**Kick-off memo: six-axis arm for the noodle kiosk**

Our kiosk customer wants to serve hot food from a glass-fronted stand with no cook inside. We need a six-axis robot arm, with its tool, that lifts baskets by their handles and picks up bowls by the rim. We will build 1,500 a year.

**Work**
- Rated payload 6 kg at the flange, tool included. Baskets weigh up to 4 kg and bowls up to 1 kg.
- Reach 901 mm from the base's turning axis to the wrist centre.
- Stations lie nearly all round the arm, so the base must swing at least 300°.
- Joint speeds, from base to flange: 300, 240, 300, 400, 400 and 600°/s.
- Return to a taught point within ±0.05 mm.

**Fit**
- It stands upright on the kiosk's frame, which has four M12 threads on a 244 mm square.
- The base may take 310 mm in width and 480 mm in depth, mating plugs not counted.
- Arm, tool and mounting parts together weigh 60 kg at most.
- The tool face follows ISO 9409-1-31.5-4-M5, so that customers can fit other tools.

**Surroundings**
- Steam, splashes and daily washing down: IP65.
- Wiring runs inside the arm. Only the tool's own supply may run outside.

**Supply and safety**
- A separate cabinet on 230 V holds amplifiers, 24 V supply and stop circuit. Air comes at 6 bar.
- No joint may drop when power fails.
- Staff must be able to free a trapped person by releasing one joint at a time.
- The arm must know its position after a night without mains.
- If the controller fails, the base's swing must still be stopped mechanically, at full speed and full reach.

Layout, drives, materials, processes and suppliers are open.

The designer's answer:

**What the stations ask of each joint**

The links follow from the reach: 25 mm from J1 forward to J2, 455 to J3, then 420 along the forearm with a 35 mm offset. That gives 25 + 455 + √(420² + 35²) = 901 mm.

J2 has the hardest job. A basket on the hook at full stretch hangs 1.11 m from it: 4 × 9.81 × 1.11 = 44 N m. With tool and links I estimate up to 163 N m, still to be tested. J3 then holds about 61. J4 and J5 see about 12 each, of which the basket is 4 × 9.81 × 0.237 = 9.3. J6 is loaded most by a bowl in the tong, 300 mm off its axis: 1 × 9.81 × 0.3 = 2.9 N m, or about 4 with the tong's own weight.

J1 lifts nothing but must accelerate about 13 kg m² at full stretch. A peak of 304 N m gives 23 rad/s², so it reaches 300°/s in about 0.23 s.

**Forks at shoulder, elbow and wrist**

A link hung on one side of its joint is easier to assemble, but the reducer's bearing then takes the whole tilting moment. I use forks. The reducer carries one side, and a thin ball bearing the other: 114.3 × 127 at J2, 55 × 72 at J3 and 40 × 50 at J5. The 166 mm hub runs between shoulder cheeks 172 apart, and the 80 mm elbow in an 86 mm gap.

**Six drives, placed by the room in each link**

All joints have strain wave reducers, for their low backlash and short length. At 70% efficiency the motors give:

| Joint | Motor torque × ratio × 0.7 | Joint's rated torque | Motor speed at full joint speed |
|---|---|---|---|
| J1 | 2.4 × 80 → 134 N m | 118 | 4,000 rpm |
| J2 | 2.4 × 120 → 202 | 178 | 4,800 |
| J3 | 1.27 × 100 → 89 | 87 | 5,000 |
| J4 | 0.5 × 80 → 28 | 22 | 5,333 |
| J5 | 0.32 × 80 → 18 | 17 | 5,333 |
| J6 | 0.32 × 50 → 11 | 7 | 5,000 |

All run below the motors' 6,000 rpm.

A J1 motor on the axis would block the way of the harness, so it stands upright in a box behind the drum and drives through a belt. At J2 a motor beside the 85 mm hub radius would reach 165 mm from the axis, where the shoulder's cover reaches 117. It therefore sits on the axis, in the hub and on through the near cheek. A J3 motor on its axis would stand about 118 mm out of the arm's head, so it lies across the upper arm with a belt. J5 is belted for the same reason.

J4 must let the harness through a housing 122 mm across. Between its hollow shaft and the wall lie 61 − 5 − 12 = 44 mm, which leaves a 40 mm servo no room for pulleys and fixings. A frameless motor round the hollow shaft fits. J6's motor drives its reducer directly, inside the wrist.

**Wiring on reels and in loops**

Robot cable stands 360° of twist a metre. J1 turns 170° each way and has about 180 mm of cable along its axis: 170 / 0.18 = 940°/m. J3 would be worse, at 138 / 0.09 = 1,500°/m. A longer straight run fits neither base nor elbow.

At both joints the harness instead winds on and off a reel like a clock spring, 54 mm across at J1 and 42 at J3. The run along the axis is tied to one link at both ends and does not twist. J1's coil slides on an acetal tray, J3's between two PET guards. J2, J4 and J5 have loose loops. J4's still twists, by 185 / 0.515 = 359°/m, and J5's by 353: both are just within the limit, with nothing to spare.

**Castings, covers and small pieces**

The links are closed, hollow and curved. Milling them from solid cannot reach their insides, and a die-casting tool cannot withdraw its cores. Cored sand castings in A356 suit 1,500 a year. They ask for walls of 4 to 5 mm, draft and machining stock on every seat. The large covers are moulded in PC-ABS, plates are laser-cut, and seal rings, trunnions, pulleys and shafts are turned.

The kiosk's 244 mm bolt square lies outside the 222 mm foot, so a 19 mm aluminium plate joins the two. Two pins in it return a replaced arm to its place.

**Keeping steam and water out**

Each joint has a fluororubber lip seal. Deep covers and steel plates close on solid silicone, squeezed from 2 to 1.6 mm. Shallow covers would bow off that between their screws, so they lie on silicone sponge. Headed steel limiters take the screws' clamping force, not the plastic. A membrane vent evens the pressure.

**Stops, brakes and rescue**

The shoulder's 24 mm nose meets a sleeved steel pin 120 mm from J1. With the sleeve's 7.5 mm radius, contact comes asin(19.5 / 120) = 9.4° short of half a turn, at 170.6°: just past the range. The pin bends to absorb an estimated 230 J and is then renewed. Polyurethane pads catch J2, J3 and J5 about a degree past their ranges.

Every drive has a spring-closed brake. J2's holds 2.5 × 120 = 300 N m against 163. A key switch picks one brake, and a guarded button opens it. When the mains fail, a 24 V battery of 1.2 Ah in the cabinet feeds this button alone, for half an hour at the key switch's 1 A. The controller must test it at every start. A cell is to keep the encoders' turn counts.

**Hook and tong**

The hook is a 10 mm stainless rod. At its thread root, 40 N × 66 mm / 53 mm³ = 50 MPa. The tong is a bought parallel gripper with 228 mm titanium fingers and aluminium side plates; in steel they would overload the flange by 0.2 kg. Its 120 N bends each finger at the jaw's edge with 120 × 194 / 210 = 111 MPa, and by about 4.1 mm at the pad. Silicone pads 7 mm thick hold the rim. They meet 4.5 mm before each jaw's end; pads of 5 mm would leave only 2.5, too little for the full grip. The pads' squeeze must still be checked against the 0.4 left. Open, they stand 11 mm apart.

**Putting it together and opening it again**

Assembly climbs from the base, with the harness drawn in ahead of each motor. Two bores let a key reach the J1 and J4 output screws; screwed covers with O-rings close them. The J4 and J6 drives are built on the bench and slide in complete. The J2 motor comes out once its cables are freed, its clamp is slackened through the reducer's bore and its four screws are removed. Renewing the J1 belt is slow: the harness passes through its loop, so contacts must be drawn from the sockets, air tubes and earth lugs freed, and a tie cut.

**Against the brief**

- Payload: not shown yet, to be weighed with the hose on. The tool comes to some 1.82 kg (gripper 0.69, fingers 0.34, adapter and bracket 0.55, the rest 0.24), so a 4 kg basket puts 5.82 kg on the flange. With steel fingers and side plates it would be 6.2: titanium brings the fingers from 0.61 kg to 0.61 × 4.43 / 7.9 = 0.34, and aluminium the two plates from 0.18 to 0.18 × 2.7 / 7.9 = 0.06. J2 has only 15 N m to spare, to be recalculated from weighed parts and tested.
- Bowl grip: not shown; tipping on the 18 mm pads must be worked out from the buyer's bowl sizes.
- Reach: met, 901 mm.
- Base swing: met, 340°.
- Speeds: met by motor speed; to be tested under load. J2's 4,800 rpm is a greased size 32 reducer's usual limit, so its maker must confirm it.
- ±0.05 mm: to be tested.
- Frame: met, four 13 mm holes on 244.
- Base space: met, 274 × 434 mm over plate and sockets.
- Mass: met, about 52 kg by estimate.
- Tool face: met. The counterbores for its screws leave only 0.7 mm beside the M5 threads.
- IP65: to be tested.
- Inside wiring: met; only the tool's air tubes and their hose run outside.
- 230 V cabinet: still to be designed. 6 bar: met, the fittings stand 10.
- Holding without power: met, at J3 too with 130 N m against 61, at J4 and J5 with 48 and 26 against 12, at J6 with 16 against 4.
- Kept position: not shown; the cell isn't in the model yet, and its capacity must be worked out.
- Release of one joint: met, in a mains failure by the cabinet's battery. Without it the button would open nothing, and someone could stay pinned. Freed, J2 or J3 sinks: the button still needs a notice to prop the arm first.
- Mechanical stop of the base: to be tested. A full blow also dents the nose, and the socket then wants gauging.

Some points stay open. With this tool the controller must hold J6 within ±120° for the hose, and J5 above −84°; the buyer has yet to say whether the stations allow it. With the elbow folded to 147°, the air valves meet the upper arm at about 145° of J4, which the controller must bar. J4 and J6 have no hard stops; both need one, or a runaway tears harness or hose. The harness bends to about three cable diameters at J2 and J5. Moving robot cable usually asks for 7.5 or more, so these loops must widen. Its life needs the supplier's word, as do the J6 reducer's length and the gripper's 40 N m a jaw. The first castings want an X-ray for voids.

design.py (build123d, millimetres) builds the pieces and their assembly, and ends with product, the parts list, where each made piece names the folder of its shop programs. Its other words: bodies: what moves as one, the first standing still; joins: how the copies of a body hold; joints: a tree, each at 0 in the pose drawn; stops: copies that meet at the end of a range; couples: gears, screws, belts and cables; cables: drawn only; order: each copy with the way it comes from, and how far; show: about six seconds of the product at work; stands: false if it is held, hung or bolted down; mounted: what a wall, door or bench holds; carries: the load of its use; yearly: how many are made in a year; spec: the ratings, loads, sizes and flows of such a product; drives: what moves each axis; tools: tool points with their payload; unit: two parts of one bought reducer or screw; tolerances: datums, sizes and fits that matter, by piece. Part 1 of 5:

FILE: design.py
"""Six-axis arm of a food kiosk, 6 kg and 901 mm, with its tong and hook tool."""
import math
from bisect import bisect
from collections import namedtuple
from functools import cache
from itertools import accumulate

from build123d import *


# ---------------------------------------------------------------- axes and pose
J2_AHEAD, J2_HEIGHT = 25, 400
UPPER_ARM, ELBOW_OFFSET, FOREARM, FLANGE_X = 455, 35, 420, 80
YAW, LEAN, BEND, TIP = 6, 3, 147, -29  # J1 from -x, J2 back from upright, J3 from straight, J5

# ---------------------------------------------------------------- common sizes
WALL, STOCK, END_STOCK, DRAFT = 5, 2, 3.8, 1.5  # castings
EDGE_BREAK = 0.3  # on the edges that a hand meets
COVER_WALL, COVER_SEAT, COVER_EDGE, COVER_POCKET, COVER_HOLE = 2.5, 4, 6.5, 8.4, 4.92  # seat under a limiter's head; screw from the edge
# Each cover screw clamps a steel limiter on the casting. The plastic bears only the gasket's push, 420 N at most, which is 14 MPa under the limiter's head.
LIMITER = (3.8, 5, 8, 0.8)  # bore, body, head and its thickness
GATE_PAD = (8, 0.2, 2)  # width, stand-off and height of the flat on a cover's rim where its gate is cut, clear of the seat
COVER_FILLET = 1.5  # inside, where the wrist cover's end wall meets its crown
COVER_LIP = 1  # a cover stands on its lip and its limiters, so its gasket's squeeze is set
GASKET, GASKET_GAP, GASKET_EDGE, GASKET_WIDTH, GASKET_PLAY, RIM = 2, 1.6, 1.4, 5, 0.2, 12  # as cut, as squeezed; the land under it
SPONGE = 2.5  # the shallow shoulder, elbow and belt covers lie on sponge this thick, soft enough not to bow them between their screws
RIM_T, RIM_BOSS = 10, 7.5  # a cover's rim where a riser feeds it; those that lie low in the mould are cored out to the wall, with a boss this wide at each screw
GASKET_EYE = 10  # the ring that seals round each limiter
CORD, GROOVE = 2, (2.65, 1.5, 2)  # an O-ring on a spigot; its groove's width, depth and distance from the end
Access = namedtuple("Access", "bore flange width screws corner", defaults=[None])  # a screwed cover over a reducer's output screws; its O-ring seals in a bored seat
ACCESS_T, ACCESS_SPIGOT, ACCESS_PLAY, ACCESS_WALL, ACCESS_BOSS = 3, 7, 0.1, 8, (13, 12.5)
LEAD_IN, SLIP, BOND, SLEEVE_BOND, FLOAT = 0.5, 0.02, 0.025, 0.05, 0.5  # FLOAT: end room of a trunnion's bearing
# A part that must run true to a reducer's own bearings takes its place from them, not from a second bore: its pilot has play, less where an O-ring seals it.
ALIGN, ALIGN_SEALED, COARSE = 0.6, 0.2, {3: 3.6, 4: 4.8}
PLATE_CORNER, RECESS_CORNER = 6, 6.35
THIN, THICK, HEAVY = 3.04, 4.76, 6.35  # stock sheet
PITCH = {3: 0.5, 4: 0.7, 5: 0.8, 6: 1, 8: 1.25, 10: 1.5, 12: 1.75}
CLEAR = {3: 3.4, 4: 4.5, 5: 5.5, 6: 6.6, 10: 11}
CAP_HEAD = {3: (5.5, 2.5), 4: (7, 3), 5: (8.5, 4), 6: (10, 5), 10: (16, 8), 12: (18, 10)}  # ISO 4762: head, key
BUTTON_HEAD = {3: (5.7, 1.65, 2), 4: (7.6, 2.2, 2.5)}  # ISO 7380: head, height, key

# ---------------------------------------------------------------- drives
Ring = namedtuple("Ring", "m pcd count start", defaults=[0])  # a bolt circle
Reducer = namedtuple("Reducer", "od flange body depth face length bore shaft output stub fixing out drive")
SIZE_32 = Reducer(147, 11, 115, 32.5, 25, 65.5, 36, 44, 97, 54, Ring(5, 132, 12), Ring(5, 72, 12), Ring(4, 45, 6))
SIZE_25 = Reducer(115, 9, 90, 27.5, 21, 55.5, 29, 35, 76, 42, Ring(4, 102, 12), Ring(4, 57, 12), Ring(3, 35.5, 6))
SIZE_17 = Reducer(84, 7, 64, 28.5, 20, 56.5, 19, 24, 54, 32, Ring(3, 74, 12), Ring(3, 40, 12), Ring(3, 25.5, 6))
SHORT_17 = Reducer(70, 6, 55, 10, 18, 33, 8, 14, 46, 24, Ring(3, 63, 8, 22.5), Ring(3, 34, 8), Ring(3, 17, 6))
SLIM_17 = Reducer(64, 13.5, 50, 3, 19.5, 20, 8, 14, 42, None, Ring(3, 57, 8, 22.5), Ring(3, 32, 8, 22.5), None)  # no input bearings: the motor's shaft carries its wave generator
OUTPUT_PROUD, PILOT = 3, 2  # the output stands out of its housing; depth of the recess that centres on it
Servo = namedtuple("Servo", "frame corner length ear cap cap_length pilot shaft reach key fixing")
SERVO_750 = Servo(80, 103, 129, 8, 58, 22, 70, 19, 35, 6, Ring(5, 90, 4, 45))
SERVO_400 = Servo(60, 79, 118, 7, 46, 20, 50, 14, 30, 5, Ring(4, 70, 4, 45))
SERVO_100 = Servo(40, 53, 96, 5, 30, 14, 30, 8, 22, 0, Ring(3, 46, 4, 45))
SERVO_PILOT, SHAFT_FLAT, SHAFT_INSIDE = 2.5, 0.5, 20
Tooth = namedtuple("Tooth", "pitch back land groove depth outline")
HTD_5M = Tooth(5, 1.168, 0.572, 3.175, 2.2, ((0.58, 1.942), (1.069, 1.608), (1.436, 0.969), (1.6, 0)))
HTD_3M = Tooth(3, 0.799, 0.381, 1.984, 1.3, ((0.354, 1.148), (0.653, 0.944), (0.877, 0.553), (1, 0)))
# teeth of each pulley, centres, belt width; the reducer's pulley starts sunk over the input stub and has a web under its screws
Belt = namedtuple("Belt", "tooth teeth centres width flange sunk web hub screw lip", defaults=[0])
J1_BELT = Belt(HTD_5M, 40, 180, 15, 1.5, 2, 7, 9, 5, 4)  # it runs level, so the reducer's pulley has its flange below, as a lip
J3_BELT = Belt(HTD_5M, 32, 210, 9, 1.5, 1.5, 6, 9, 5)
J5_BELT = Belt(HTD_3M, 36, 114, 6, 1, 3, 2, 8, 3)
BELT_PLAY, PULLEY_RIM, SLOT = 1.5, 3, 4  # a pulley's face over its belt, its flange over its teeth; travel of a motor plate
J1_SLOT, J1_SLOT_Y = 12, 4  # the J1 motor slides 10 in, so that the belt clears the flanges, and 2 out
J1_PLATE, J1_PLATE_SCREWS = (114, 80), [(x, y) for x in (-51, 51) for y in (-28, 20)]
J3_PLATE, J3_PAD_Y = (60, 100), 42
J3_PLATE_SCREWS = [(0, J3_PAD_Y), (-9, -J3_PAD_Y), (9, -J3_PAD_Y)]
J5_PLATE, J5_PLATE_SCREWS = (74, 42), [(x, y) for x in (-31, 31) for y in (-11, 11)]
J3_BELT_SLANT = 5.5
J2_BEARING, J3_BEARING, J5_BEARING = (114.3, 127, 6.35), (55, 72, 9), (40, 50, 6)
J1_SLEEVE, J4_SLEEVE = (34, 30, 110, 6), (17.5, 15.5, 116, 5)  # outside, bore, length, spigot
SLEEVE_LIP, TONGUE = 1.5, 10  # the J4 sleeve ends in a half tube, to which the harness is tied
KEYS = {6: (20, 3.5, 2.8), 5: (20, 3, 2.3)}  # DIN 6885: length, depth in the shaft and in the hub
KEY_START, INPUT_THREAD = 7, 6
INPUT_HUB, HUB_SCREW = (18, 5.5, 0.5), (3, 5)  # the hub on the J6 reducer's input: diameter, length and gap to the housing; its two set screws
Pad = namedtuple("Pad", "d height m stud")  # stop pads of polyurethane, screwed into bosses by their studs; met one degree past the ranges of J2, J3 and J5
ARM_PAD, WRIST_STOP_PAD, PAD_PLATE, PAD_BOSS, PAD_FLAT, PAD_OFFSET = Pad(25, 8, 6, 10), Pad(15, 6, 4, 8), 1.5, 10, 0.3, 14
STRAND_PITCH, TIE_BASE, TIE_STRAP = 4.8, (19, 1.6), (3.6, 1.2)  # the harness and its anchors
BUNDLES = {"Base": (30, 10.5), "J1 reel": (30, 10.5), "Shoulder": (30, 10.5), "J2 motor": (10.5, 5.6), "Upper arm": (24.5, 10), "J3 reel": (18, 10), "Elbow housing": (24.5, 10),
           "Forearm": (9.5, 6.5), "J6 motor": (9.5, 6.5)}
GUIDE_LOOP, ROUND_BUNDLE = BUNDLES["J3 reel"][::-1], 12.8
# At J1 and J3 the harness winds on and off a reel like a clock spring: it bends, and does not twist. Each reel turns with the driven link, and so does all that lies along the axis.
Reel = namedtuple("Reel", "od bore start end tie turn")  # its ends and its tie along the axis; the tie's angle in the driven link
J1_REEL, J3_REEL = Reel(54, 49, 58, 147, 74, 54), Reel(42, 38, 21, 82, 71.5, 123)
J1_REEL_HUB, J1_REEL_WINDOW, J1_WINDOW_TURN = 15, (16, 126), 128  # the hub's length; the window's distance from the axis, its top and its angle
J1_REEL_SCREW, J1_REEL_SCREW_Z, DOG, DOG_HOLE = (4, 10), 140, (2.5, 2), 2.6  # ISO 4028: its dog point pins the reel to the sleeve
J3_REEL_WEB, J3_REEL_RIM, J3_REEL_RELIEF = 65, 1.5, (68, 12.7, 1)  # its rim lies under the bearing's outer ring; diameter, width and depth of the relief under the inner one
TRAY, TRAY_Z, TRAY_LEDGE = (201, 1.5), 54, (190, 4)  # the J1 coil slides on this tray; bore and thickness of the cast ledge under it
GUARD, GUARD_TAIL, GUARD_HOLE, GUARD_T = 65.5, (52, 45), 76, 0.5  # the J3 coil slides between two guards: their radius, and their tail's place and radius
POWER_CABLE, ENCODER_CABLE, LINE_PLUG = {"J1": 5.5, "J2": 5.5, "J3": 5, "J4": 5, "J5": 4.2, "J6": 4.2}, 3.8, 12
J1_SEAL, J2_SEAL, J3_SEAL, J4_SEAL, J5_SEAL, J6_SEAL = (155, 170, 6), (114, 125, 5), (60, 75, 6), (92, 107, 5), (45, 55, 4), (50, 67, 5)
J1_SEAL_RING, J4_SEAL_RING, POCKET_RING = (149, 17), (86, 13.5), (6, 1)  # bore and length of the rings that the lips run on; thickness and oversize of the ring that closes the J2 reducer's pocket

# ---------------------------------------------------------------- base: z from the mounting face, the motor box toward +y
PLATE_SIDE, PLATE_T, PLATE_HOLES, PLATE_HOLE = 274, 19.05, 244, 13
BASE_R, BASE_H, FOOT_SIDE, FOOT_T, FOOT_CORNER, FOOT_HOLES = 105, 218, 222, 16, 19, 184
SPOT_FACE, RELIEF = (20, 1.5), 1  # the underside bears on the foot's rim only
DOWEL, DOWEL_DEPTH, DOWELS = 8, 8, [(-98, -66), (98, 66)]
BASE_PIN = (DOWEL, DOWEL_DEPTH + 2, DOWEL_DEPTH + 1, 0.06)  # the diamond pin: size, shank, head and play
BOX_W, BOX_Y, BOX_H, BOX_CORNER, REAR_WALL = 142, 274, 182, 12, 6.5
HATCH, HATCH_Y, LID, LID_RECESS, LID_SCREWS = (118, 102), 189, (146, 119), (126, 111), [(x, y) for x in (-66.5, 66.5) for y in (-44, 0, 44)]
PORT, PORT_Z, PANEL, PANEL_RECESS = (96, 120), 90, (124, 150), (106, 130)  # both plates close on metal, round a recess for the gasket
PANEL_SCREWS = [(x, y) for x in (-57, 57) for y in (-55, 0, 55)] + [(0, -69.5), (0, 69.5)]
J1_SEAT, J1_RING, J1_LEDGE, LEDGE_X = 210, 198, 139, 44
LEDGE_RIB = (59.5, 40)  # inner face and width of the rib through which each ledge is fed from the riser above it
# The J1 stop is a tapered pin of annealed stainless steel, made to bend and then be renewed. It takes a blow at full speed and reach, 230 J with the rotor, within 11 degrees,
# and passes 13.5 kN at most to the shoulder's nose and to its socket. It stands in grease, and the motor lid keeps it in
STOP_Y, STOP_SHANK, STOP_ROOT, STOP_TIP, STOP_PLAY, STOP_BOSS, BUFFER = 120, (22, 30), 17, (12, 22), 0.06, (44, 35, 35), (15, 20)
POWER_SOCKET, DATA_SOCKET = (-25, -35, 36, 46), (27, -40, 23, 31)  # place on the panel, barrel, flange
PANEL_UNIONS, BUTTON_AT, SELECTOR_AT, UNION_THREAD = [(18, -10), (38, -10)], (-25, -1), (-2, -1), 10
SOCKET_FLANGE, SOCKET_DEPTH, BUTTON, BUTTON_DEPTH, UNION_L, TUBE = 3, 10, 16, 26, 12, 4
BEZEL, BUTTON_GUARD = 20, 8
UNION_HEX, VENT_AT, VENT = 14, (0, 34), (12, 6, 17, 8)  # a membrane vent lets the whole arm breathe: its thread and length, hexagon and height
BOARD, BOARD_AT, BOARD_HOLES, BOARD_HOLE, BOARD_T, STANDOFF, STANDOFF_D, STANDOFF_THREAD = (88, 48), (0, 34), (80, 40), 3.2, 1.6, 12, 4.2, 5
CELL_AT, CELL_PEG, CELL_PEGS = (-6.5, -13.5), 2.64, [(-23.25, 6), (23.25, -6)]  # the cell's holder and its fixing holes
BOARD_CORNER, BOARD_PLUGS = 3, [(28, 10), (0, 10), (-28, 10)]  # supply and cell, brakes, button and selector
BASE_BORES = ((J1_SEAL[0] + SLEEVE_BOND, BASE_H - J1_SEAT, LEAD_IN), (SIZE_32.body, BASE_H - J1_RING, LEAD_IN))  # diameter, depth, lead-in

# ---------------------------------------------------------------- shoulder: origin on J2, X to the rear, Y up, Z along J2
SKIRT_Z, J1_WEB, J1_WEB_BORE, J1_FACED = 219.5, 9, 56, 84
FOOT_ROWS = [(SKIRT_Z - END_STOCK, -106, 106, -106, 106, 2), (238, -105, 106, -105, 105, 2), (258, -91, 105, -97, 97, 2.2), (279, -67, 104, -89, 89, 2.7), (304, -52, 103, -81, 81, 3.2)]
NOSE, NOSE_W, NOSE_ROOT = [(-103, -186), (-70, -186), (-70, -151), (-103, -173)], 24, (-89, 52)  # from this X its flanks spread at 45 degrees to this width
NOSE_BACKING = [(-85, -180), (-52, -180), (-52, -165), (-85, -159)]  # it ties the nose to the hub
POD_SEAT = (13, -11, 100, 82, -48)  # the oval under a cover: centre, half axes, tilt
POD_SWELL = (40, 29, 17, 11, 6, 4, 3, 2, 2, 2, 2, 2, 4, 7, 11, 14, 17, 18, 21, 24, 30, 37, 43, 45)  # how far the barrel's root stands beyond it, all round
CHEEK_IN, CHEEK_OUT = 86, 114
POD_BLEND = ((0, -0.2), (24, -0.18), (46, -0.13), (65, -0.06), (81, 0.04), (94, 0.2), (104, 0.42), (111, 0.69), (CHEEK_OUT + STOCK, 1))  # from root to seat along Z
SADDLE = [(-123, -184.5), (-49, -135.5), (-28, -117), (150, -117), (150, 40), (70, 115), (-60, 115), (-125, 20)]  # room for the upper arm
ACCESS_J1, ACCESS_J1_PROUD = Access(82, 103, 88, Ring(3, 94, 4, 45), 26), 3  # the cover is square, clear of the arm when it lies on its front pads
ACCESS_J1_FRONT, ACCESS_J1_STEP = -(ACCESS_J1.width + 1) / 2, 1.8  # ahead of the cover its seat steps down
SADDLE_RAMP, SADDLE_RELIEF = 16, 12  # the ramps' fronts stand back, clear of the arm's edges when it lies on its pads
J2_FLANGE_SEAT, J2_FLANGE_PILOT, J2_FLANGE_D, J2_FLANGE_T, J2_FLANGE_RING = 96, 88, 112, 8, Ring(5, 100, 12)
J2_FLANGE_WEB, J2_FLANGE_RECESS, J2_FLANGE_BORE, J2_COUPLING_T, J2_COUPLING_L = 9, 82, 38, 5, 22
# A taper locking ring holds the keyed shaft in the coupling with 25 N m, against the motor's 7. Its screws are reached through the reducer's bore; slackened, they let the motor slide out.
LOCK_RING, LOCK_DEPTH, LOCK_CAP, LOCK_SCREWS = (24, 6.3), 7.5, (35.5, 4, 1), Ring(3, 30, 4, 45)  # the cap's diameter, thickness and gap
LOCK_CONE = (5.3, 0.3, 1)  # width, slope and slit of its two cones; they slide in with play, and the cap wedges them against the coupling's floor, so no force reaches the motor
J2_BEARING_SEAT, J2_BEARING_GRIP, J2_SEAL_SEAT, J2_BEARING_PAD = 93.5, 0.01, 88, (138, 100)  # in the near cheek; the pad's diameter and face
# The seal ring is the upper arm's second journal. Six screws hold its foot, and two jacking threads push it out with its bearing, whose outer ring leaves the cheek at about 100 N.
J2_RING_BORE, J2_RING_LIP, J2_LIP_T, J2_RING_DEPTH, J2_FOOT_T, J2_LEDGE_T = 108, 118, 2, 12, 6, 10
J2_WINDOW, J2_WINDOW_CORNER, J2_NOTCH = 83, 12, (-43, 20, 19.05)  # foot and ledge pass the motor, and the harness in a notch: its X, length and width
J2_JACKS = Ring(5, 97, 2, 90)
J2_RING_SCREWS = [tuple(Vector(J2_JACKS.pcd / 2, 0).rotate(Axis.Z, side + turn))[:2] for side in (-90, 0, 90) for turn in (-15, 15)]
SHOULDER_BORES = ((J1_SEAL[1], J1_SEAL[2] + 0.5, LEAD_IN), (J1_SEAL[0] + 5, 9.5, 0), (SIZE_32.body + 3, 13.5, 0), (SIZE_32.output, 15.5, LEAD_IN), (J1_WEB_BORE, 15.5 + J1_WEB + STOCK, 0))
SHOULDER_FAR_BORES = ((J2_FLANGE_D + 4, CHEEK_OUT - J2_FLANGE_SEAT, 0), (J2_FLANGE_PILOT, CHEEK_OUT - CHEEK_IN, LEAD_IN))
SHOULDER_NEAR_BORES = ((J2_BEARING[1] + 1.5, CHEEK_OUT - J2_BEARING_PAD[1], 0), (J2_BEARING[1] - J2_BEARING_GRIP, CHEEK_OUT - J2_BEARING_SEAT + FLOAT, 0.3), (J2_SEAL[1], CHEEK_OUT - J2_SEAL_SEAT, 0.3),
                       (J2_SEAL[0] + 5, CHEEK_OUT - CHEEK_IN, 0))

# ---------------------------------------------------------------- upper arm: origin on J2, X to J3, Y to the front, Z along the axes
ARM_ROWS = [(-85, -85, 85, -108, 108, 6), (25, -86, 82, -107, 107, 5.6), (55, -86, 74, -104, 101, 5), (90, -86, 62, -102, 92, (4.2, 4.5)), (130, -84, 51, -102, 82, (3.4, 4.2)),
            (175, -82, 43, -108, 76, (3, 4.4)), (225, -80, 39, -113, 75, (3, 4.6)), (270, -79, 39, -115, 80, (3, 4.8)), (320, -77, 45, -117, 93, (3.6, 5.2)),
            (370, -76, 59, -120, 112, (5, 5.8)), (420, -75, 72, -123, 123, 6), (531, -75, 75, -124, 124, 6)]
ARM_ENDS = dict(start=(85, "barrel"), end=(75, "barrel"))
HUB_SIDE, HEAD_SIDE, SIDE_RAMP = 83, 92, (148, 170)
FORK_WIDTHS = ((0, 43), (74, 43), (110, 58), (150, 62), (260, 62))  # half the gap at each distance from J3
FORK = [(-180, 70), (-180, 42), (-118, 19), (-114, 8), (-133, -17), (-165, -67), (-180, -104), (0, -104), (70, -70), (100, 0), (70, 70), (0, 100)]
J2_SEAT, J2_RING_T, J2_MOTOR_SEAT, J2_BULKHEAD = 59, 13, 6, 9
J3_SEAT, J3_MOTOR_SEAT, J3_DECK, J3_TRUNNION_SEAT = 50, 75, 9, 52
Trunnion = namedtuple("Trunnion", "bearing seal flange thick ring bore")
J3_TRUNNION = Trunnion(J3_BEARING, J3_SEAL, 96, 9, Ring(4, 86, 6), 46)
J3_TRUNNION_SINK, J3_TRUNNION_DISH, HEAD_RIM_Z = (8, 4.5), 3, HEAD_SIDE - RIM_T  # its screws lie under the inner guard, and its middle clears the reel's tie; the outer guard's seat
HUB_FAR_BORES = ((SIZE_32.od + 2, HUB_SIDE - J2_SEAT, 0), (SIZE_32.body, HUB_SIDE - J2_SEAT + J2_RING_T, LEAD_IN), (SERVO_750.pilot + ALIGN, HUB_SIDE - J2_MOTOR_SEAT + STOCK, 0))
HUB_NEAR_BORES = ((J2_SEAL[0] + ALIGN_SEALED, J2_RING_DEPTH, 1),)
HEAD_FAR_BORES = ((SIZE_25.od + 2, HEAD_SIDE - J3_SEAT, 0), (SIZE_25.body, HEAD_SIDE - FORK_WIDTHS[0][1], LEAD_IN))
HEAD_NEAR_BORES = ((J3_TRUNNION.flange + 2, HEAD_SIDE - J3_TRUNNION_SEAT, 0), (J3_SEAL[1] + 1, HEAD_SIDE - FORK_WIDTHS[0][1], LEAD_IN))

# ---------------------------------------------------------------- elbow housing: origin on J3, X along the forearm, J4 at -Y
SEAM_X, FORE_R, ELBOW_PAD, ELBOW_SIDE, J3_WEB = 182, 61, 46, 40, 8
ELBOW_ROWS = [(-58, -88, 54, -38, 38, 4), (30, -93, 48, -38, 38, 4), (65, -97, 34, -39, 39, 3.6), (105, -98, 22, -50, 50, 2.9), (145, -98, 23, -58, 58, 2.3),
              (SEAM_X + END_STOCK, -ELBOW_OFFSET - FORE_R, FORE_R - ELBOW_OFFSET, -FORE_R, FORE_R, 2)]
ELBOW_ENDS = dict(start=(58, "pillow"))
# the J4 drive, z from its reducer's seat
J4_SEAT, J4_FLANGE, J4_FLANGE_T, J4_TUBE, J4_LENGTH, J4_RING_T = 172, 104, 8, 78, 60, 10
J4_HOUSING_RING, J4_BRAKE_RING, J4_NOTCH = Ring(4, 94, 8, 22.5), Ring(3, 69, 3), (8, 9)
LEAD_SLOT = (12.7, 47)  # width and reach of the slot in the housing's ring that lets the drive in with its leads
STATOR, STATOR_Z, STATOR_GAP, WINDING, ROTOR = (43, 60, 10), -50, 0.6, (45.6, 56.4, 4.5), (33, 14)
J4_REDUCER_THREAD, J4_BRAKE_THREAD, J4_BRAKE_D, BRAKE_DISC = 6, 8, 76, 59
J4_BRAKE_T, J4_SHAFT_END, J4_SHAFT_FLATS, J4_COLLAR, MAGNET, J4_SPACER, ENCODER = 12, -76.5, 31, 37, (45, 3), 5, (36, 3)
J4_FLANGE_SEAT = SEAM_X - J4_SEAT + J4_FLANGE_T
ELBOW_FRONT_BORES = ((J4_SEAL[1], J4_SEAL[2], LEAD_IN), (J4_FLANGE + 0.5, J4_FLANGE_SEAT, 0), (J4_TUBE, J4_FLANGE_SEAT + J4_RING_T, LEAD_IN))
ELBOW_FAR_BORES = ((SIZE_25.output, PILOT, LEAD_IN), (SIZE_25.shaft + 3, 2 * PILOT, 0))
ELBOW_FLOOR = PILOT + J3_WEB - ELBOW_SIDE
ELBOW_NEAR_BORES = ((J3_SEAL[1], J3_SEAL[2], LEAD_IN), (J3_BEARING[1] + BOND, J3_SEAL[2] + FLOAT + J3_BEARING[2] + J3_REEL_RIM, 0.3), (67, 19, 0), (66, ELBOW_SIDE - ELBOW_FLOOR, 0))
J3_BEARING_Z = ELBOW_SIDE - ELBOW_NEAR_BORES[1][1] + J3_REEL_RIM

# ---------------------------------------------------------------- forearm: origin on J4, level with J3
FORE_X, FORE_SIDE, FORE_GAP, COVER_X = SEAM_X + 1.5, 50, 39.5, 266
FORE_ROWS = [(FORE_X - END_STOCK, -FORE_R, FORE_R, -FORE_R, FORE_R, 2), (220, -62, 62, -65, 65, 2.5), (265, -62, 62, -75, 75, 3.3), (320, -62, 62, -78, 78, 3.5),
             (375, -59, 59, -78, 78, 3.5), (474, -55, 55, -78, 78, 3.5)]
FORE_ENDS = dict(end=(54, "pillow"))
WRIST_FORK = [(-72, -34), (-95, -72), (-95, -90), (80, -90), (80, 90), (-95, 90), (-95, 72), (-72, 34)]
J4_WEB, J4_WEB_BORE, J4_FACED, J5_SEAT, FORE_WINDOW = 8, 28, 47, 46, (54, 46)
FORK_FLOOR, FORE_RIB = 11, (260, 24, 49)  # the far cheek and the unions' pad are fed through the fork's floor and a rib on each side: its X, width and inner face
PAD_RIB = (53, 115)  # the rib under the pad is hollowed, to stay evenly thick: its inner face and radius
ACCESS_J4, ACCESS_J4_PROUD, ACCESS_J4_FACED = Access(47, 66, 52, Ring(3, 58, 2)), 2, ((69, 54), 25)
J5_TRUNNION, J5_TRUNNION_THREAD = Trunnion(J5_BEARING, J5_SEAL, 70, 4, Ring(3, 63, 4, 45), 32), 7
AIR_X, AIR_Y, AIR_PAD, UNIONS = 236, 66, (-20, 26, 48), [(0, -11), (0, 11)]  # the unions seal on the milled pad: its ends and width
HOSE_SCREWS, HOSE_THREAD = [(18, -13), (18, 13)], 9  # the bracket's own screws, in blind holes over a feed rib
HOSE, HOSE_X, HOSE_HEIGHT, GROMMET, THROTTLE = 12, 272, 24, (16, 21, 2), 32  # the grommet's hole, rim and groove
HOSE_BRACKET, BRACKET_T = (25, 40, 38), 2.28  # the bracket's length, width and height
TUBE_SLEEVE = (13, 14)  # diameter and length of the chafe sleeve on one rising air tube
FORE_REAR_BORES = ((J4_SEAL[0] + SLEEVE_BOND, 6.5, LEAD_IN), (SIZE_17.output, 8.5, LEAD_IN), (J4_WEB_BORE, 8.5 + J4_WEB + STOCK, 0))
FORE_FAR_BORES = ((SHORT_17.od + 1, FORE_SIDE - J5_SEAT, 0), (SHORT_17.body, FORE_SIDE - FORE_GAP, LEAD_IN))
FORE_NEAR_BORES = ((J5_SEAL[1] + 1, FORE_SIDE - FORE_GAP, LEAD_IN),)

# ---------------------------------------------------------------- wrist and tool: origin at the wrist centre, X along J6
WRIST_R, WRIST_NOSE, WRIST_TAIL, WRIST_DOME, WRIST_PAD, WRIST_SIDE, WRIST_NEAR = 37, 74, 63, 30, 32, 36, 37.5
J5_WEB, J6_SEAT, J6_ADAPTER_D, J6_ADAPTER_T, J6_RING_T, J6_WINDOW, J6_NOTCH = 7, 50.5, 65, 8.5, 10, 44, (11, 26)  # the notch passes the motor's leads
LEAD_RELIEF = (27, -18.5, 23.5, 4)  # it keeps the bore's edge 3 clear of those leads: diameter, X, Z and height
WRIST_FLOOR = PILOT + J5_WEB - WRIST_SIDE
WRIST_FRONT_BORES = ((J6_SEAL[1], J6_SEAL[2], LEAD_IN), (J6_ADAPTER_D, WRIST_NOSE - J6_SEAT + J6_ADAPTER_T, 0.3))
WRIST_FAR_BORES = ((SHORT_17.output, PILOT, LEAD_IN), (22, PILOT + J5_WEB + STOCK, 0))
WRIST_NEAR_BORES = ((J5_SEAL[1], J5_SEAL[2], LEAD_IN), (J5_BEARING[1] + BOND, J5_SEAL[2] + FLOAT + J5_BEARING[2], 0.3), (46, 12.5, 0), (46, WRIST_NEAR - WRIST_FLOOR, 0))
ISO_BOSS, ISO_BORE, ISO_DEPTH, ISO_RING, ISO_PIN = 40, 20, 6, Ring(5, 31.5, 4, 45), 5  # ISO 9409-1-31.5-4-M5
FLANGE_BOSS, FLANGE_T = 5, 10
FLANGE_SINK, FLANGE_HOLE = (6, 4), 3.2  # ISO 273 fine holes keep the heads clear of their counterbores, which lie close between the tool's threads
SPIGOT_PLAY = 0.06
ADAPTER_D, ADAPTER_L, ADAPTER_BORE, ADAPTER_WEB, ADAPTER_SPIGOT, ADAPTER_RING = 72, 40, 44, 8, 4, Ring(5, 58, 4, 45)
BRACKET_PIN, BRACKET_PIN_AT = (ISO_PIN, 5, 5, 0.02), [(0, -ADAPTER_RING.pcd / 2)]  # a diamond pin lets the bracket go back on one way only, in its taught place
TOOL_X = FLANGE_X + ADAPTER_L
TOOL_W, TOOL_BACK, TOOL_SPAN, SHELF, SHELF_END, SHELF_R = 52, 10, (-50, 34), (-2, 13), 70, 2.286  # the bracket, X from the adapter's face
GRIP_X, GRIP_BODY, GRIP_RAIL, JAW, GRIP_SCREWS = 44, (36, 72), (30, 12, 76), (36, 20, 10), (-16, 16)
JAW_RANGE, JAW_GUIDE, JAW_GUIDE_X = (-4.5, 5.5), (-29, 31), 7  # the pads meet at 0, and the fingers bend by the rest of the stroke; the jaws' guides lie side by side
SIDE_PLATE, BRACKET_SCREWS, GRIPPER_SCREWS = (0, 76, -50, -2), [(5, -43), (5, -9)], [(44, -16), (54, -40), (31, -27), (35, -45)]
FINGER_GAP, FINGER_SCREW_Y, JAW_FOOT, SIDE_PLATE_T, BRACKET_SPIGOT, TOOL_THREAD, SIDE_THREAD = 14, 8, 4, 3.18, 3, 12, 9
FINGER_ROOT, FINGER_TIP, FINGER_L, FINGER_T, FINGER_SCREWS, FINGER_EYE = 32, 22, 228, 6.35, (-7, 7), (8, 18)
FINGER_HOLE, FINGER_HOLES, GRIP_PAD = 5, [(0, 130), (0, 170)], 18
HOOK_D, HOOK_Y, HOOK_DEPTH, HOOK_THREAD = 10, sum(SHELF) / 2, 14, 22
HOOK = (26, (45, 16), 46, (165, 18), 18)  # straight lengths, and (angle, radius) of the bends between them
AIR_PORTS, ELBOW_FITTING = [(-24, -7), (-24, 7)], (18.5, 9.5, 9.5)  # length, height and diameter
CLIP_Y, CLIP, CLIP_EAR = -67, (12, 0.8, 1.5), (13.5, 19.5)  # the hose's clip on the gripper: width, band, liner; to its screw and its end

# ---------------------------------------------------------------- frames
DOWN, AHEAD, BACK, UP_Y, DOWN_Y = Rot(180, 0, 0), Rot(0, 90, 0), Rot(0, -90, 0), Rot(-90, 0, 0), Rot(90, 0, 0)
ON_J1 = Pos(J2_AHEAD, -J2_HEIGHT, 0) * UP_Y  # within the shoulder
ON_J3, ON_J5 = Pos(UPPER_ARM, 0, 0), Pos(FOREARM, 0, 0)  # within the upper arm and the forearm
ON_J4 = Pos(0, -ELBOW_OFFSET, 0)  # within the elbow housing
STOP_AT, LID_AT, PANEL_AT = Pos(0, STOP_Y, BOX_H), Pos(0, HATCH_Y, BOX_H), Pos(0, BOX_Y, PORT_Z) * UP_Y * Rot(0, 0, 180)
J1_MOTOR_AT = Pos(0, J1_BELT.centres, J1_LEDGE)
J1_SLEEVE_Z, J1_REEL_SCREW_AT = J1_SEAT + SIZE_32.face + J1_WEB, Pos(0, J1_SLEEVE[0] / 2, J1_REEL_SCREW_Z) * UP_Y  # the screw's shoulder seats on the sleeve
J1_SLEEVE_HOLE_AT, J1_REEL_THREAD = Pos(0, 0, -J1_SLEEVE_Z) * J1_REEL_SCREW_AT, (J1_REEL.od - J1_SLEEVE[0]) / 2
J1_REEL_HOLE_AT = Rot(0, 0, -J1_WINDOW_TURN) * J1_REEL_SCREW_AT * Pos(0, 0, J1_REEL_THREAD)
J3_MOTOR_AT = ON_J3 * Rot(0, 0, J3_BELT_SLANT) * Pos(-J3_BELT.centres, 0, -J3_MOTOR_SEAT) * DOWN * Rot(0, 0, 90)
J5_MOTOR_AT = ON_J5 * Pos(-J5_BELT.centres, 0, -FORE_SIDE) * DOWN * Rot(0, 0, 90)
SKIRT_AT, AIR_AT = ON_J1 * Pos(0, 0, SKIRT_Z) * DOWN, Pos(AIR_X, -AIR_Y, 0) * DOWN_Y
SHOULDER_COVER_AT = Pos(*POD_SEAT[:2]) * Rot(0, 0, POD_SEAT[4])
ELBOW_COVER_AT = Pos(441, 0) * Rot(0, 0, 10)
# earth: one unbroken wire runs from the motor socket to the wrist, with a branch to the plate's stud and to a bare, faced seat in each casting; X is the way it comes from
EARTH_M, EARTH_THREAD, EARTH_STUD_AT, EARTH_WIRE, EARTH_BOSS, EARTH_WASHER = 4, 7, (5, -30), 2.6, (12, 8), (8, 0.8, 4.3)  # in an outer wall the thread is blind
LUG, LUG_BARREL = (8, 1.6, 4.3), (4.2, 7, 14)  # the palm's width, thickness and hole; the barrel's diameter, start and end
EARTH_BOSS_T = WALL + EARTH_BOSS[1]
EARTHS = {"Base": Pos(-24, 40, RELIEF + EARTH_BOSS_T) * Rot(0, 0, 90), "Shoulder": Pos(8, -79, CHEEK_IN + EARTH_BOSS_T) * Rot(0, 0, 178),
          "Upper arm": ON_J3 * Rot(0, 0, 157) * Pos(62, 0, FORK_WIDTHS[0][1] + EARTH_BOSS_T) * Rot(0, 0, 90), "Elbow housing": Pos(-17, 6, ELBOW_FLOOR) * Rot(0, 0, -90),
          "Forearm": Pos(346, -19, FORE_SIDE) * Rot(0, 0, 180), "Wrist body": Rot(0, 0, 112.5) * Pos(-18.5, 0, WRIST_FLOOR)}
# Zero marks line up when the arm stands straight up and faces front: the shoulder's nose with a notch in the base's rim, and a pair of dimples across each other joint (the flange's pin at J6).
# They show the right turn of the motor, and the encoder's angle within that turn is stored at calibration
MARK, ZERO_NOTCH = (3, 1.5), (19.05, 4)
ZERO_NOTCH_AT = Pos(0, 3 - BASE_R - ZERO_NOTCH[0] / 2, BASE_H)
MARKS = {"Shoulder": [Pos(0, 84, -90) * UP_Y], "Upper arm": [Pos(89, 0, -HUB_SIDE) * DOWN, ON_J3 * Pos(75.5, 0, -47) * AHEAD],
         "Elbow housing": [Pos(80, 0, -40.2) * DOWN, ON_J4 * Pos(SEAM_X - 6, 0, -60.5) * DOWN],
         "Forearm": [Pos(FORE_X + 6, 0, -61.8) * DOWN, ON_J5 * Pos(52, 0, -43) * AHEAD], "Wrist body": [Pos(60, 0, -WRIST_R) * DOWN]}


def pads(start, end, share, offsets=(0,), frame=Location()):
    """On the floor of a fork, which runs from start to end and rises to both sides by the draft."""
    run = Vector(end) - Vector(start)
    floor = frame * Pos(Vector(start) + run * share) * Rot(0, 0, math.degrees(math.atan2(run.Y, run.X)))
    return [floor * (Rot(-math.copysign(DRAFT, z), 0, 0) * Pos(0, 0, z) if z else Pos(0, -PAD_FLAT)) * UP_Y for z in offsets]


J5_STOP, J5_STOP_REACH = 121, 66.5  # the wrist's barrel meets its pads at this angle, this far from J5
STOPS = {"J2 front": ("Shoulder", ARM_PAD, pads(*SADDLE[:2], 0.86, (-PAD_OFFSET, PAD_OFFSET))), "J2 back": ("Shoulder", ARM_PAD, pads(*SADDLE[2:4], 0.78, (-PAD_OFFSET, PAD_OFFSET))),
         "J3": ("Upper arm", ARM_PAD, pads(*FORK[1:3], 0.75, frame=ON_J3) + pads(*FORK[4:6], 0.3, frame=ON_J3)),
         "J5": ("Forearm", WRIST_STOP_PAD, [ON_J5 * Rot(0, 0, side * J5_STOP) * Pos(J5_STOP_REACH, side * (WRIST_R + WRIST_STOP_PAD.height)) * Rot(side * 90, 0, 0) for side in (-1, 1)])}


def near(z):
    """A face at +Z that looks out along the joint axes."""
    return Pos(0, 0, z)


def far(z):
    return Pos(0, 0, -z) * DOWN


def oval(a, b, count=24):
    return tuple((a * math.cos(2 * math.pi * k / count), b * math.sin(2 * math.pi * k / count)) for k in range(count))


# ---------------------------------------------------------------- covers: outline, height, reach of the rounding, outline points that take a screw
Cover = namedtuple("Cover", "outline height reach screws")
SHOULDER_COVER = Cover(oval(*POD_SEAT[2:4]), 18, 52, (0.6, 4.4, 7.6, 11.7, 15.7, 19))
ELBOW_COVER = Cover(oval(79, 67), 16, 44, (2, 6, 10, 14.3, 18, 22))
BELT_COVER = Cover(((527, 0), (517, 36), (491, 61), (455, 70), (410, 70), (360, 69), (310, 69), (260, 69), (216, 68), (185, 54), (174, 22), (186, -9), (217, -26), (260, -29),
                    (310, -35), (360, -49), (410, -65), (455, -70), (491, -61), (517, -36)), 18, 28, (1, 4, 6, 8, 10, 12, 14, 16, 19))
WRIST_HALF = ((468.4, 0), (464, 21.7), (450, 38.4), (430, 47.1), (405, 49.3), (375, 51.8), (344, 53.8), (310, 54.5), (285, 53.8), (COVER_X + 1.9, 53.1))  # the gasket's edge, from its tip back
WRIST_SCREWS = [(463, 0)] + [(x, y * side) for x, y in ((430, 41), (344, 49), (276, 48)) for side in (1, -1)]


# ================================================================ shaping
def section(x, y0, y1, z0, z1, n, slope):
    """The outline across X at x. n: 2 an ellipse, 6 nearly square, above and below. Both halves lean in from z = 0 by slope, the draft."""
    y, half, edges = (y0 + y1) / 2, (y1 - y0) / 2, []
    for high, power in zip((z1, z0), n):
        lean = min(slope * abs(high), 0.6 * half)
        turns = [k * math.pi / 400 for k in range(401)]
        rise = [abs(math.sin(t)) ** (2 / power) if 0 < k < 400 else 0 for k, t in enumerate(turns)]
        fine = [Vector(x, y + (half - lean * r) * math.copysign(abs(math.cos(t)) ** (2 / power), math.cos(t)), high * r) for t, r in zip(turns, rise)]
        run = [0, *accumulate((b - a).length for a, b in zip(fine, fine[1:]))]
        spots = [(bisect(run, s := run[-1] * k / 16) - 1, s) for k in range(1, 16)]
        points = [fine[0], *(fine[i] + (fine[i + 1] - fine[i]) * ((s - run[i]) / (run[i + 1] - run[i])) for i, s in spots), fine[-1]]
        ways = [Vector(0, -lean, way * high).normalized() * (run[-1] / 16) for way in (1, -1)]
        edges.append(Edge.make_spline(points, ways, parameters=list(range(17)), scale=False))
    return Wire(edges)


def rounded(row, depth, how):
    """Rows that close an end over depth: a "barrel" about Z, or a "pillow" that also rounds off along Z."""
    x, y0, y1, z0, z1, n = row
    y, out = (y0 + y1) / 2, []
    for f in (0.08, 0.14, 0.2, 0.3, 0.4, 0.5, 0.6, 0.7, 0.8, 0.87, 0.93, 0.97, 0.99, 1):
        t = math.sqrt(1 - f * f)
        fz = 1 - 1.15 * (1 - f) ** 5 if how == "barrel" else (1 - t ** n[0]) ** (1 / n[0])
        out.append((x + depth * (1 - t), y + (y0 - y) * f, y + (y1 - y) * f, z0 * fz, z1 * fz, n))
    return out


def even(rows):
    """Rows at even steps, on curves that pass through the given ones and never overshoot them."""
    flat = [(*r[:5], *r[5]) for r in rows]
    steps = [math.hypot(b[0] - a[0], max(abs(v - u) for u, v in zip(a[1:5], b[1:5]))) for a, b in zip(flat, flat[1:])]
    rates = [[(v - u) / h for u, v in zip(a, b)] for a, b, h in zip(flat, flat[1:], steps)]
    slopes = [rates[0], *([2 * p * q / (p + q) if p * q > 0 else 0 for p, q in zip(a, b)] for a, b in zip(rates, rates[1:])), rates[-1]]
    out, count = [], min(max(round(sum(steps) / 13), 12), 56)
    for i in range(count):
        s, k = i * sum(steps) / (count - 1), 0
        while k < len(steps) - 1 and s > steps[k]:
            s, k = s - steps[k], k + 1
        t, h = s / steps[k], steps[k]
        r = [(1 + 2 * t) * (1 - t) ** 2 * a + t * (1 - t) ** 2 * h * p + t * t * (3 - 2 * t) * b + t * t * (t - 1) * h * q for a, b, p, q in zip(flat[k], flat[k + 1], slopes[k], slopes[k + 1])]
        out.append((*r[:5], (r[5], r[6])))
    return out


def flowing(rows, wall=0, start=None, end=None, at=Location()):
    """A smooth solid along X through rows (x, y0, y1, z0, z1, n); start and end (depth, how) close it. With wall: the room inside."""
    rows = [(*r[:5], r[5] if isinstance(r[5], tuple) else (r[5], r[5])) for r in rows]
    around = lambda k: (rows[max(k - 1, 0)], rows[min(k + 1, len(rows) - 1)])
    slope = lambda k, i: (around(k)[1][i] - around(k)[0][i]) / (around(k)[1][0] - around(k)[0][0])
    rows = [(r[0], *(r[i] + wall * math.hypot(1, slope(k, i)) * (1 if i % 2 else -1) for i in range(1, 5)), r[5]) for k, r in enumerate(rows)]
    for way, how in ((1, start), (-1, end)):
        first, *rest = rows[::way]
        rows = ((rounded((first[0] + way * wall, *first[1:]), way * (how[0] - wall), how[1]) if how else [first]) + rest)[::way]
    rows = even(rows)
    steep = [min(math.hypot(1, max(abs(slope(k, 1)), abs(slope(k, 2)))), 4) for k in range(len(rows))]
    return Solid.make_loft([section(*r, math.tan(math.radians(DRAFT)) * s).moved(at) for r, s in zip(rows, steep)])


def inset(points, by):
    """A closed outline that runs anticlockwise, moved inward."""
    inward = [Vector(a[1] - b[1], b[0] - a[0]).normalized() for a, b in zip(points, [*points[1:], points[0]])]
    moves = [(m + n) * (by / (1 + m.dot(n))) for m, n in zip([inward[-1], *inward], inward)]
    return [(x + move.X, y + move.Y) for (x, y), move in zip(points, moves)]


def curve(points, z=0):
    return Wire([Edge.make_spline([Vector(x, y, z) for x, y in points], periodic=True, parameters=list(range(len(points) + 1)))])


def polygon(points, z=0):
    return Wire.make_polygon([Vector(x, y, z) for x, y in points])


def lean(height):
    return height * math.tan(math.radians(DRAFT))


def drafted(points, half):
    """A prism that reaches half to each side of z = 0 and narrows toward both ends."""
    return Solid.make_loft([polygon(inset(points, lean(abs(z))), z) for z in (-half, 0, half)], ruled=True)


def block(x=(-700, 700), y=(-700, 700), z=(-700, 700)):
    return Solid.make_box(x[1] - x[0], y[1] - y[0], z[1] - z[0], Plane((x[0], y[0], z[0])))


def slab(size, corner, z0, z1, taper=0):
    """A rounded rectangle from z0 to z1."""
    with BuildPart() as part:
        with BuildSketch(Plane.XY.offset(z0)):
            RectangleRounded(*size, corner)
        extrude(amount=z1 - z0, taper=taper)
    return part.part

def turned(profile):
    """A solid of revolution about Z from (radius, z) corners."""
    with BuildPart() as part:
        with BuildSketch(Plane.XZ):
            Polygon(*profile, align=None)
        revolve(axis=Axis.Z)
    return part.part


def profile(*corners):
    """(radius, z) points of a turned piece from (diameter, z) corners; a third number is the corner's chamfer."""
    points, out = [Vector(c[0] / 2, c[1]) for c in corners], []
    for k, (corner, p) in enumerate(zip(corners, points)):
        out += [p + (q - p).normalized() * corner[2] for q in (points[k - 1], points[(k + 1) % len(points)])] if len(corner) > 2 else [p]
    return [(round(p.X, 4), round(p.Y, 4)) for p in out]


def disc(d, z0, z1, bore=0):
    return turned([(bore / 2, z0), (d / 2, z0), (d / 2, z1), (bore / 2, z1)])


def pad(d, z0, z1):
    """A round boss with draft, d across at z1."""
    return turned([(0, z0), (d / 2 + 2 * lean(abs(z1 - z0)), z0), (d / 2, z1), (0, z1)])


def bores(steps):
    """What a stepped bore takes away below z = 0; steps are (diameter, depth, lead-in)."""
    profile, top = [(0, 1), (steps[0][0] / 2 + steps[0][2], 1)], 0
    for d, depth, lead in steps:
        profile += [(d / 2 + lead, -top), (d / 2, -top - lead)][:2 if lead else 1] + [(d / 2, -depth)]
        top = depth
    return turned(profile + [(0, -top)])


def drilled(m, depth):
    """How deep the tap drill goes for a blind thread."""
    return depth + 3 * PITCH[m]


@cache
def tapped(m, depth):
    return bores(((m, depth, 0), (m - PITCH[m], drilled(m, depth), 0)))


@cache
def reamed(d, depth):
    return bores(((d, depth, 0), (d - 0.2, depth + 1, 0)))


@cache
def plain(d, depth):
    return bores(((d, depth, 0),))


def spots(where, frame=Location()):
    """The places of a bolt circle or of a list of points."""
    if isinstance(where, Ring):
        return [frame * Rot(0, 0, where.start + 360 * k / where.count) * Pos(where.pcd / 2, 0) for k in range(where.count)]
    return [frame * Pos(x, y) for x, y in where]


def flipped(points):
    """The same places, seen from the far side."""
    return [(x, -y) for x, y in points]


def each(tool, where, frame=Location()):
    return [tool.moved(at) for at in spots(where, frame)]


def grid(size):
    size = size if isinstance(size, tuple) else (size, size)
    return [(x * size[0] / 2, y * size[1] / 2) for x, y in ((1, 1), (-1, 1), (-1, -1), (1, -1))]


def screws_of(cover, edge=COVER_EDGE):
    points, out = inset(cover.outline, edge), []
    for k in cover.screws:
        t, (p, q, r) = k - round(k), (Vector(points[(round(k) + i) % len(points)]) for i in (-1, 0, 1))
        out.append(tuple(round(v, 1) for v in q + (r - p) * (t / 2) + (p + r - q * 2) * (t * t / 2))[:2])
    return out


def window(cover, z0, z1):
    """The cored opening under a cover."""
    return Solid.make_loft([curve(inset(cover.outline, RIM + lean(z)), z) for z in (z0, z1)], ruled=True)


# ================================================================ castings: each has a skin, a cored room and machined seats
COVER_THREAD, LID_THREAD = 6.5, 8.5
BASE_DRAFT, LID_FACE_Y, BOX_INSIDE = 1.1, HATCH_Y - LID[1] / 2 - 0.5, BOX_W - 2 * WALL + 2 * lean(BOX_H) - 4
DRUM = ((BASE_R - WALL + 3, RELIEF + WALL + 4), (BASE_R - WALL, BASE_H - 11))  # radius and height of its inner wall, below and above


def marks(link):
    return [plain(*MARK).moved(at) for at in MARKS[link]]


def earth_boss(link):
    return pad(EARTH_BOSS[0], -EARTH_BOSS[1] - 1, STOCK).moved(EARTHS[link])


def earth_seat(link):
    """What is faced off the boss, and its thread."""
    return [disc(EARTH_BOSS[0] + 2, 0, STOCK + 1).moved(EARTHS[link]), tapped(EARTH_M, EARTH_THREAD).moved(EARTHS[link])]


def rim_bosses(cover, seat):
    return each(pad(RIM_BOSS, -1, -RIM_T), screws_of(cover), seat)


def stops_of(link):
    return [(size, at) for on, size, where in STOPS.values() if on == link for at in where]


def stop_bosses(link):
    return [pad(2.5 * size.m, -1, -PAD_BOSS).moved(at) for size, at in stops_of(link)]


def stop_wall(link):
    """The metal under a stop pad; the forearm's stand on seats that rise from its fork's floor."""
    return FORK_FLOOR + WALL if link == "Forearm" else PAD_BOSS


def stop_threads(link):
    return [plain(size.m, stop_wall(link) + 1).moved(at) for size, at in stops_of(link)]


def access_outline(access, z0, z1, more=0):
    """A square with round corners, or a slot along X."""
    with BuildPart() as part:
        with BuildSketch(Plane.XY.offset(z0)):
            if access.corner:
                RectangleRounded(access.width + more, access.width + more, access.corner + more / 2)
            else:
                SlotOverall(access.flange + more, access.width + more)
        extrude(amount=z1 - z0)
    return part.part


def access_pad(access, stock=0):
    """The raised seat of an access cover. Under a square cover it is round, so that its ring stays evenly thick."""
    return disc(access.flange + 1, 2 - ACCESS_WALL, stock) if access.corner else access_outline(access, 2 - ACCESS_WALL, stock, 1)


def access_bosses(access):
    """Inside the wall: a ring round the bore and a boss for each blind thread."""
    return disc(access.bore + 2 * WALL, -ACCESS_WALL - 1, -1) + each(pad(ACCESS_BOSS[0], -1, -ACCESS_BOSS[1]), access.screws)


def access_core(access):
    return disc(access.bore - 2 * STOCK, -ACCESS_BOSS[1] - 1, STOCK + 2)


def access_bore(access):
    return ((access.bore, ACCESS_BOSS[1] + 1, 1),)


def access_holes(access, at):
    return [bores(access_bore(access)).moved(at), *each(tapped(3, COVER_THREAD), access.screws, at)]


def base_skin(stock=0):
    taper = math.tan(math.radians(BASE_DRAFT))
    foot_r = BASE_R + taper * (BASE_H - FOOT_T)
    box_at, box = Pos(0, (BOX_Y + 5) / 2), (BOX_W + 2 * taper * (BOX_H - FOOT_T), BOX_Y + 5)
    with BuildPart() as skin:
        add(slab((FOOT_SIDE, FOOT_SIDE), FOOT_CORNER, FOOT_T, -STOCK, DRAFT))
        add(turned([(0, FOOT_T), (foot_r + 1.5, FOOT_T), (foot_r, FOOT_T + 2), (BASE_R - taper * STOCK, BASE_H + STOCK), (0, BASE_H + STOCK)]))
        add([slab(box, BOX_CORNER, FOOT_T, end, BASE_DRAFT).moved(box_at) for end in (RELIEF, BOX_H + STOCK)])
        add(pad(2 * BASE_R - 6, -STOCK - 1, RELIEF), mode=Mode.SUBTRACT)
        add(block(y=(-200, BOX_Y + 5 * stock), z=(-stock, BASE_H + stock)), mode=Mode.INTERSECT)
    return skin.part


def base_room():
    inner, ring, floor = BASE_R - WALL, SIZE_32.od / 2 + 4, RELIEF + WALL
    box = (BOX_INSIDE, BOX_Y - REAR_WALL)
    with BuildPart() as room:
        add(turned([(0, floor), (inner, floor), *DRUM, (inner - 4, BASE_H - 7), (ring + 6, BASE_H - 7), (ring, J1_RING), (0, J1_RING)]))
        add(disc(2 * BASE_R, TRAY_Z - TRAY_LEDGE[1], TRAY_Z, TRAY_LEDGE[0]), mode=Mode.SUBTRACT)
        add(slab(box, BOX_CORNER - WALL, floor, BOX_H - 8, BASE_DRAFT).moved(Pos(0, box[1] / 2)))
        for side in (-1, 1):  # ledges under the motor plate, the bars that the lid's screws go into, and the feed ribs between them
            add(slab((40, J1_PLATE[1]), 3, J1_LEDGE - 1, J1_LEDGE - 12, DRAFT).moved(Pos(side * (LEDGE_X + 20), J1_BELT.centres)), mode=Mode.SUBTRACT)
            add(slab((12, J1_PLATE[1] - 8), 3, J1_LEDGE - 1, J1_LEDGE + STOCK).moved(Pos(side * (LEDGE_X + 7), J1_BELT.centres)), mode=Mode.SUBTRACT)
            add(slab((20, HATCH[1]), 3, BOX_H, BOX_H - 13).moved(Pos(side * (HATCH[0] / 2 + 10), HATCH_Y)), mode=Mode.SUBTRACT)
            add(slab((20, LEDGE_RIB[1]), 3, J1_LEDGE - WALL, BOX_H - WALL).moved(Pos(side * (LEDGE_RIB[0] + 10), J1_BELT.centres)), mode=Mode.SUBTRACT)
        add(slab(STOP_BOSS[:2], 10, -1, -STOP_BOSS[2], DRAFT).moved(STOP_AT * Pos(0, -2)), mode=Mode.SUBTRACT)
        add(earth_boss("Base"), mode=Mode.SUBTRACT)
        add(slab(HATCH, 6, BOX_H - 14, BOX_H + STOCK + 1).moved(Pos(0, HATCH_Y)))
        add(slab(PORT, 6, -14, 8).moved(PANEL_AT))
    return room.part


def make_base():
    with BuildPart() as base:
        add(base_skin())
        add(base_room(), mode=Mode.SUBTRACT)
        add(block(y=(LID_FACE_Y, 400), z=(BOX_H, 400)), mode=Mode.SUBTRACT)  # the lid's face
        add([slab(size, RECESS_CORNER, -GASKET_GAP, 1).moved(at) for size, at in ((LID_RECESS, LID_AT), (PANEL_RECESS, PANEL_AT))], mode=Mode.SUBTRACT)
        add(bores(BASE_BORES).moved(Pos(0, 0, BASE_H)), mode=Mode.SUBTRACT)
        add(each(plain(5, J1_SEAT - J1_RING + 1), SIZE_32.fixing, Pos(0, 0, J1_SEAT)), mode=Mode.SUBTRACT)
        add(each(plain(CLEAR[10], FOOT_T + 1), grid(FOOT_HOLES), Pos(0, 0, FOOT_T)), mode=Mode.SUBTRACT)
        add(each(plain(*SPOT_FACE), grid(FOOT_HOLES), Pos(0, 0, FOOT_T)), mode=Mode.SUBTRACT)
        add(each(reamed(DOWEL, DOWEL_DEPTH + 1), flipped(DOWELS), DOWN), mode=Mode.SUBTRACT)
        add(block(x=(-LEDGE_X - 14, LEDGE_X + 14), y=(HATCH_Y - 50, HATCH_Y + 50), z=(J1_LEDGE, J1_LEDGE + 5)), mode=Mode.SUBTRACT)
        add(each(plain(5, 13), J1_PLATE_SCREWS, J1_MOTOR_AT), mode=Mode.SUBTRACT)
        add(each(tapped(4, LID_THREAD), LID_SCREWS, LID_AT), mode=Mode.SUBTRACT)
        add(each(plain(4, REAR_WALL + 5), PANEL_SCREWS, PANEL_AT), mode=Mode.SUBTRACT)
        add([reamed(STOP_SHANK[0], STOP_SHANK[1] + STOCK).moved(STOP_AT * near(STOCK)), *earth_seat("Base"), plain(*ZERO_NOTCH).moved(ZERO_NOTCH_AT)], mode=Mode.SUBTRACT)
    return base.part


def pod(wall=0):
    """The shoulder's barrel, from its root oval in the middle to the ovals under both covers."""
    ovals = []
    for z, share in [(-z, share) for z, share in POD_BLEND[:0:-1]] + list(POD_BLEND):
        moves = [wall * (1 + max(share, 0) * swell / 36) - 1 - swell * (1 - share) for swell in POD_SWELL]
        ovals.append(curve([inset(SHOULDER_COVER.outline, by)[k] for k, by in enumerate(moves)], z).moved(SHOULDER_COVER_AT))
    return Solid.make_loft(ovals)


def saddle(grow=0):
    """The gap between the cheeks; its floor rises toward them, to leave a way for the harness."""
    outline, ramp = inset(SADDLE, -grow), CHEEK_IN - SADDLE_RAMP
    rises = ((0, 0, 0), (ramp + grow * 0.4, lean(ramp), 0), (CHEEK_IN + grow, SADDLE_RAMP + grow * 0.6, SADDLE_RELIEF))
    level = lambda rise, back: [(x + back * (k < 3), y) for k, (x, y) in enumerate(inset(outline, rise))]
    return Solid.make_loft([polygon(level(rise, back), side * z) for side, rows in ((-1, rises[:0:-1]), (1, rises)) for z, rise, back in rows], ruled=True)


FOOT_AT = ON_J1 * Location(Plane((0, 0, 0), (0, 0, 1), (0, -1, 0))) * Rot(180, 0, 0)  # the foot's rows run up J1
ACCESS_J1_AT = Pos(J2_AHEAD, SADDLE[2][1] + ACCESS_J1_PROUD, 0) * UP_Y


def nose():
    start, root = NOSE_ROOT
    flank = [(NOSE[0][0] - 1, NOSE_W / 2), (start, NOSE_W / 2), (start + root, NOSE_W / 2 + root)]
    plan = Wire.make_polygon([(x, -J2_HEIGHT, z) for x, z in flank + [(x, -z) for x, z in flank[::-1]]])
    return drafted(NOSE, root / 2) & Solid.extrude(Face(plan), (0, J2_HEIGHT, 0))


def shoulder_skin(stock=0):
    with BuildPart() as skin:
        add(pod())
        add(flowing(FOOT_ROWS, at=FOOT_AT))
        add(nose())
        add(block(y=(SKIRT_Z - J2_HEIGHT - 4 * stock, 200), z=(-CHEEK_OUT - 2 * stock, CHEEK_OUT + 2 * stock)), mode=Mode.INTERSECT)
    return skin.part


def shoulder_room():
    top = J1_SEAT + SIZE_32.face + J1_WEB + STOCK
    hub = [(0, SKIRT_Z - 9), (120, SKIRT_Z - 9), (120, SKIRT_Z + WALL), (92, SKIRT_Z + WALL), (89, top - 15), (68, top - 7), (54, top - 5), (J1_FACED / 2 - 1, top - STOCK - 0.5), (J1_FACED / 2 - 2, top), (0, top)]
    with BuildPart() as room:
        add(pod(WALL))
        add(flowing(FOOT_ROWS, WALL, at=FOOT_AT))
        add(block(z=(WALL - CHEEK_OUT, CHEEK_OUT - RIM_T)), mode=Mode.INTERSECT)
        add(rim_bosses(SHOULDER_COVER, SHOULDER_COVER_AT * far(CHEEK_OUT)), mode=Mode.SUBTRACT)
        add(pad(J2_BEARING_PAD[0], CHEEK_IN, CHEEK_OUT - 9), mode=Mode.SUBTRACT)
        add([window(SHOULDER_COVER, -11, 3).moved(SHOULDER_COVER_AT * side(CHEEK_OUT)) for side in (near, far)])
        add(saddle(WALL), mode=Mode.SUBTRACT)
        add(turned(hub).moved(ON_J1) + drafted(NOSE_BACKING, NOSE_ROOT[1] / 2), mode=Mode.SUBTRACT)
        add(pad(J2_FLANGE_D + 2, -CHEEK_IN, -J2_FLANGE_SEAT - STOCK), mode=Mode.SUBTRACT)
        add([earth_boss("Shoulder"), *stop_bosses("Shoulder")], mode=Mode.SUBTRACT)
        add(access_bosses(ACCESS_J1).moved(ACCESS_J1_AT), mode=Mode.SUBTRACT)
        add(access_core(ACCESS_J1).moved(ACCESS_J1_AT))
    return room.part
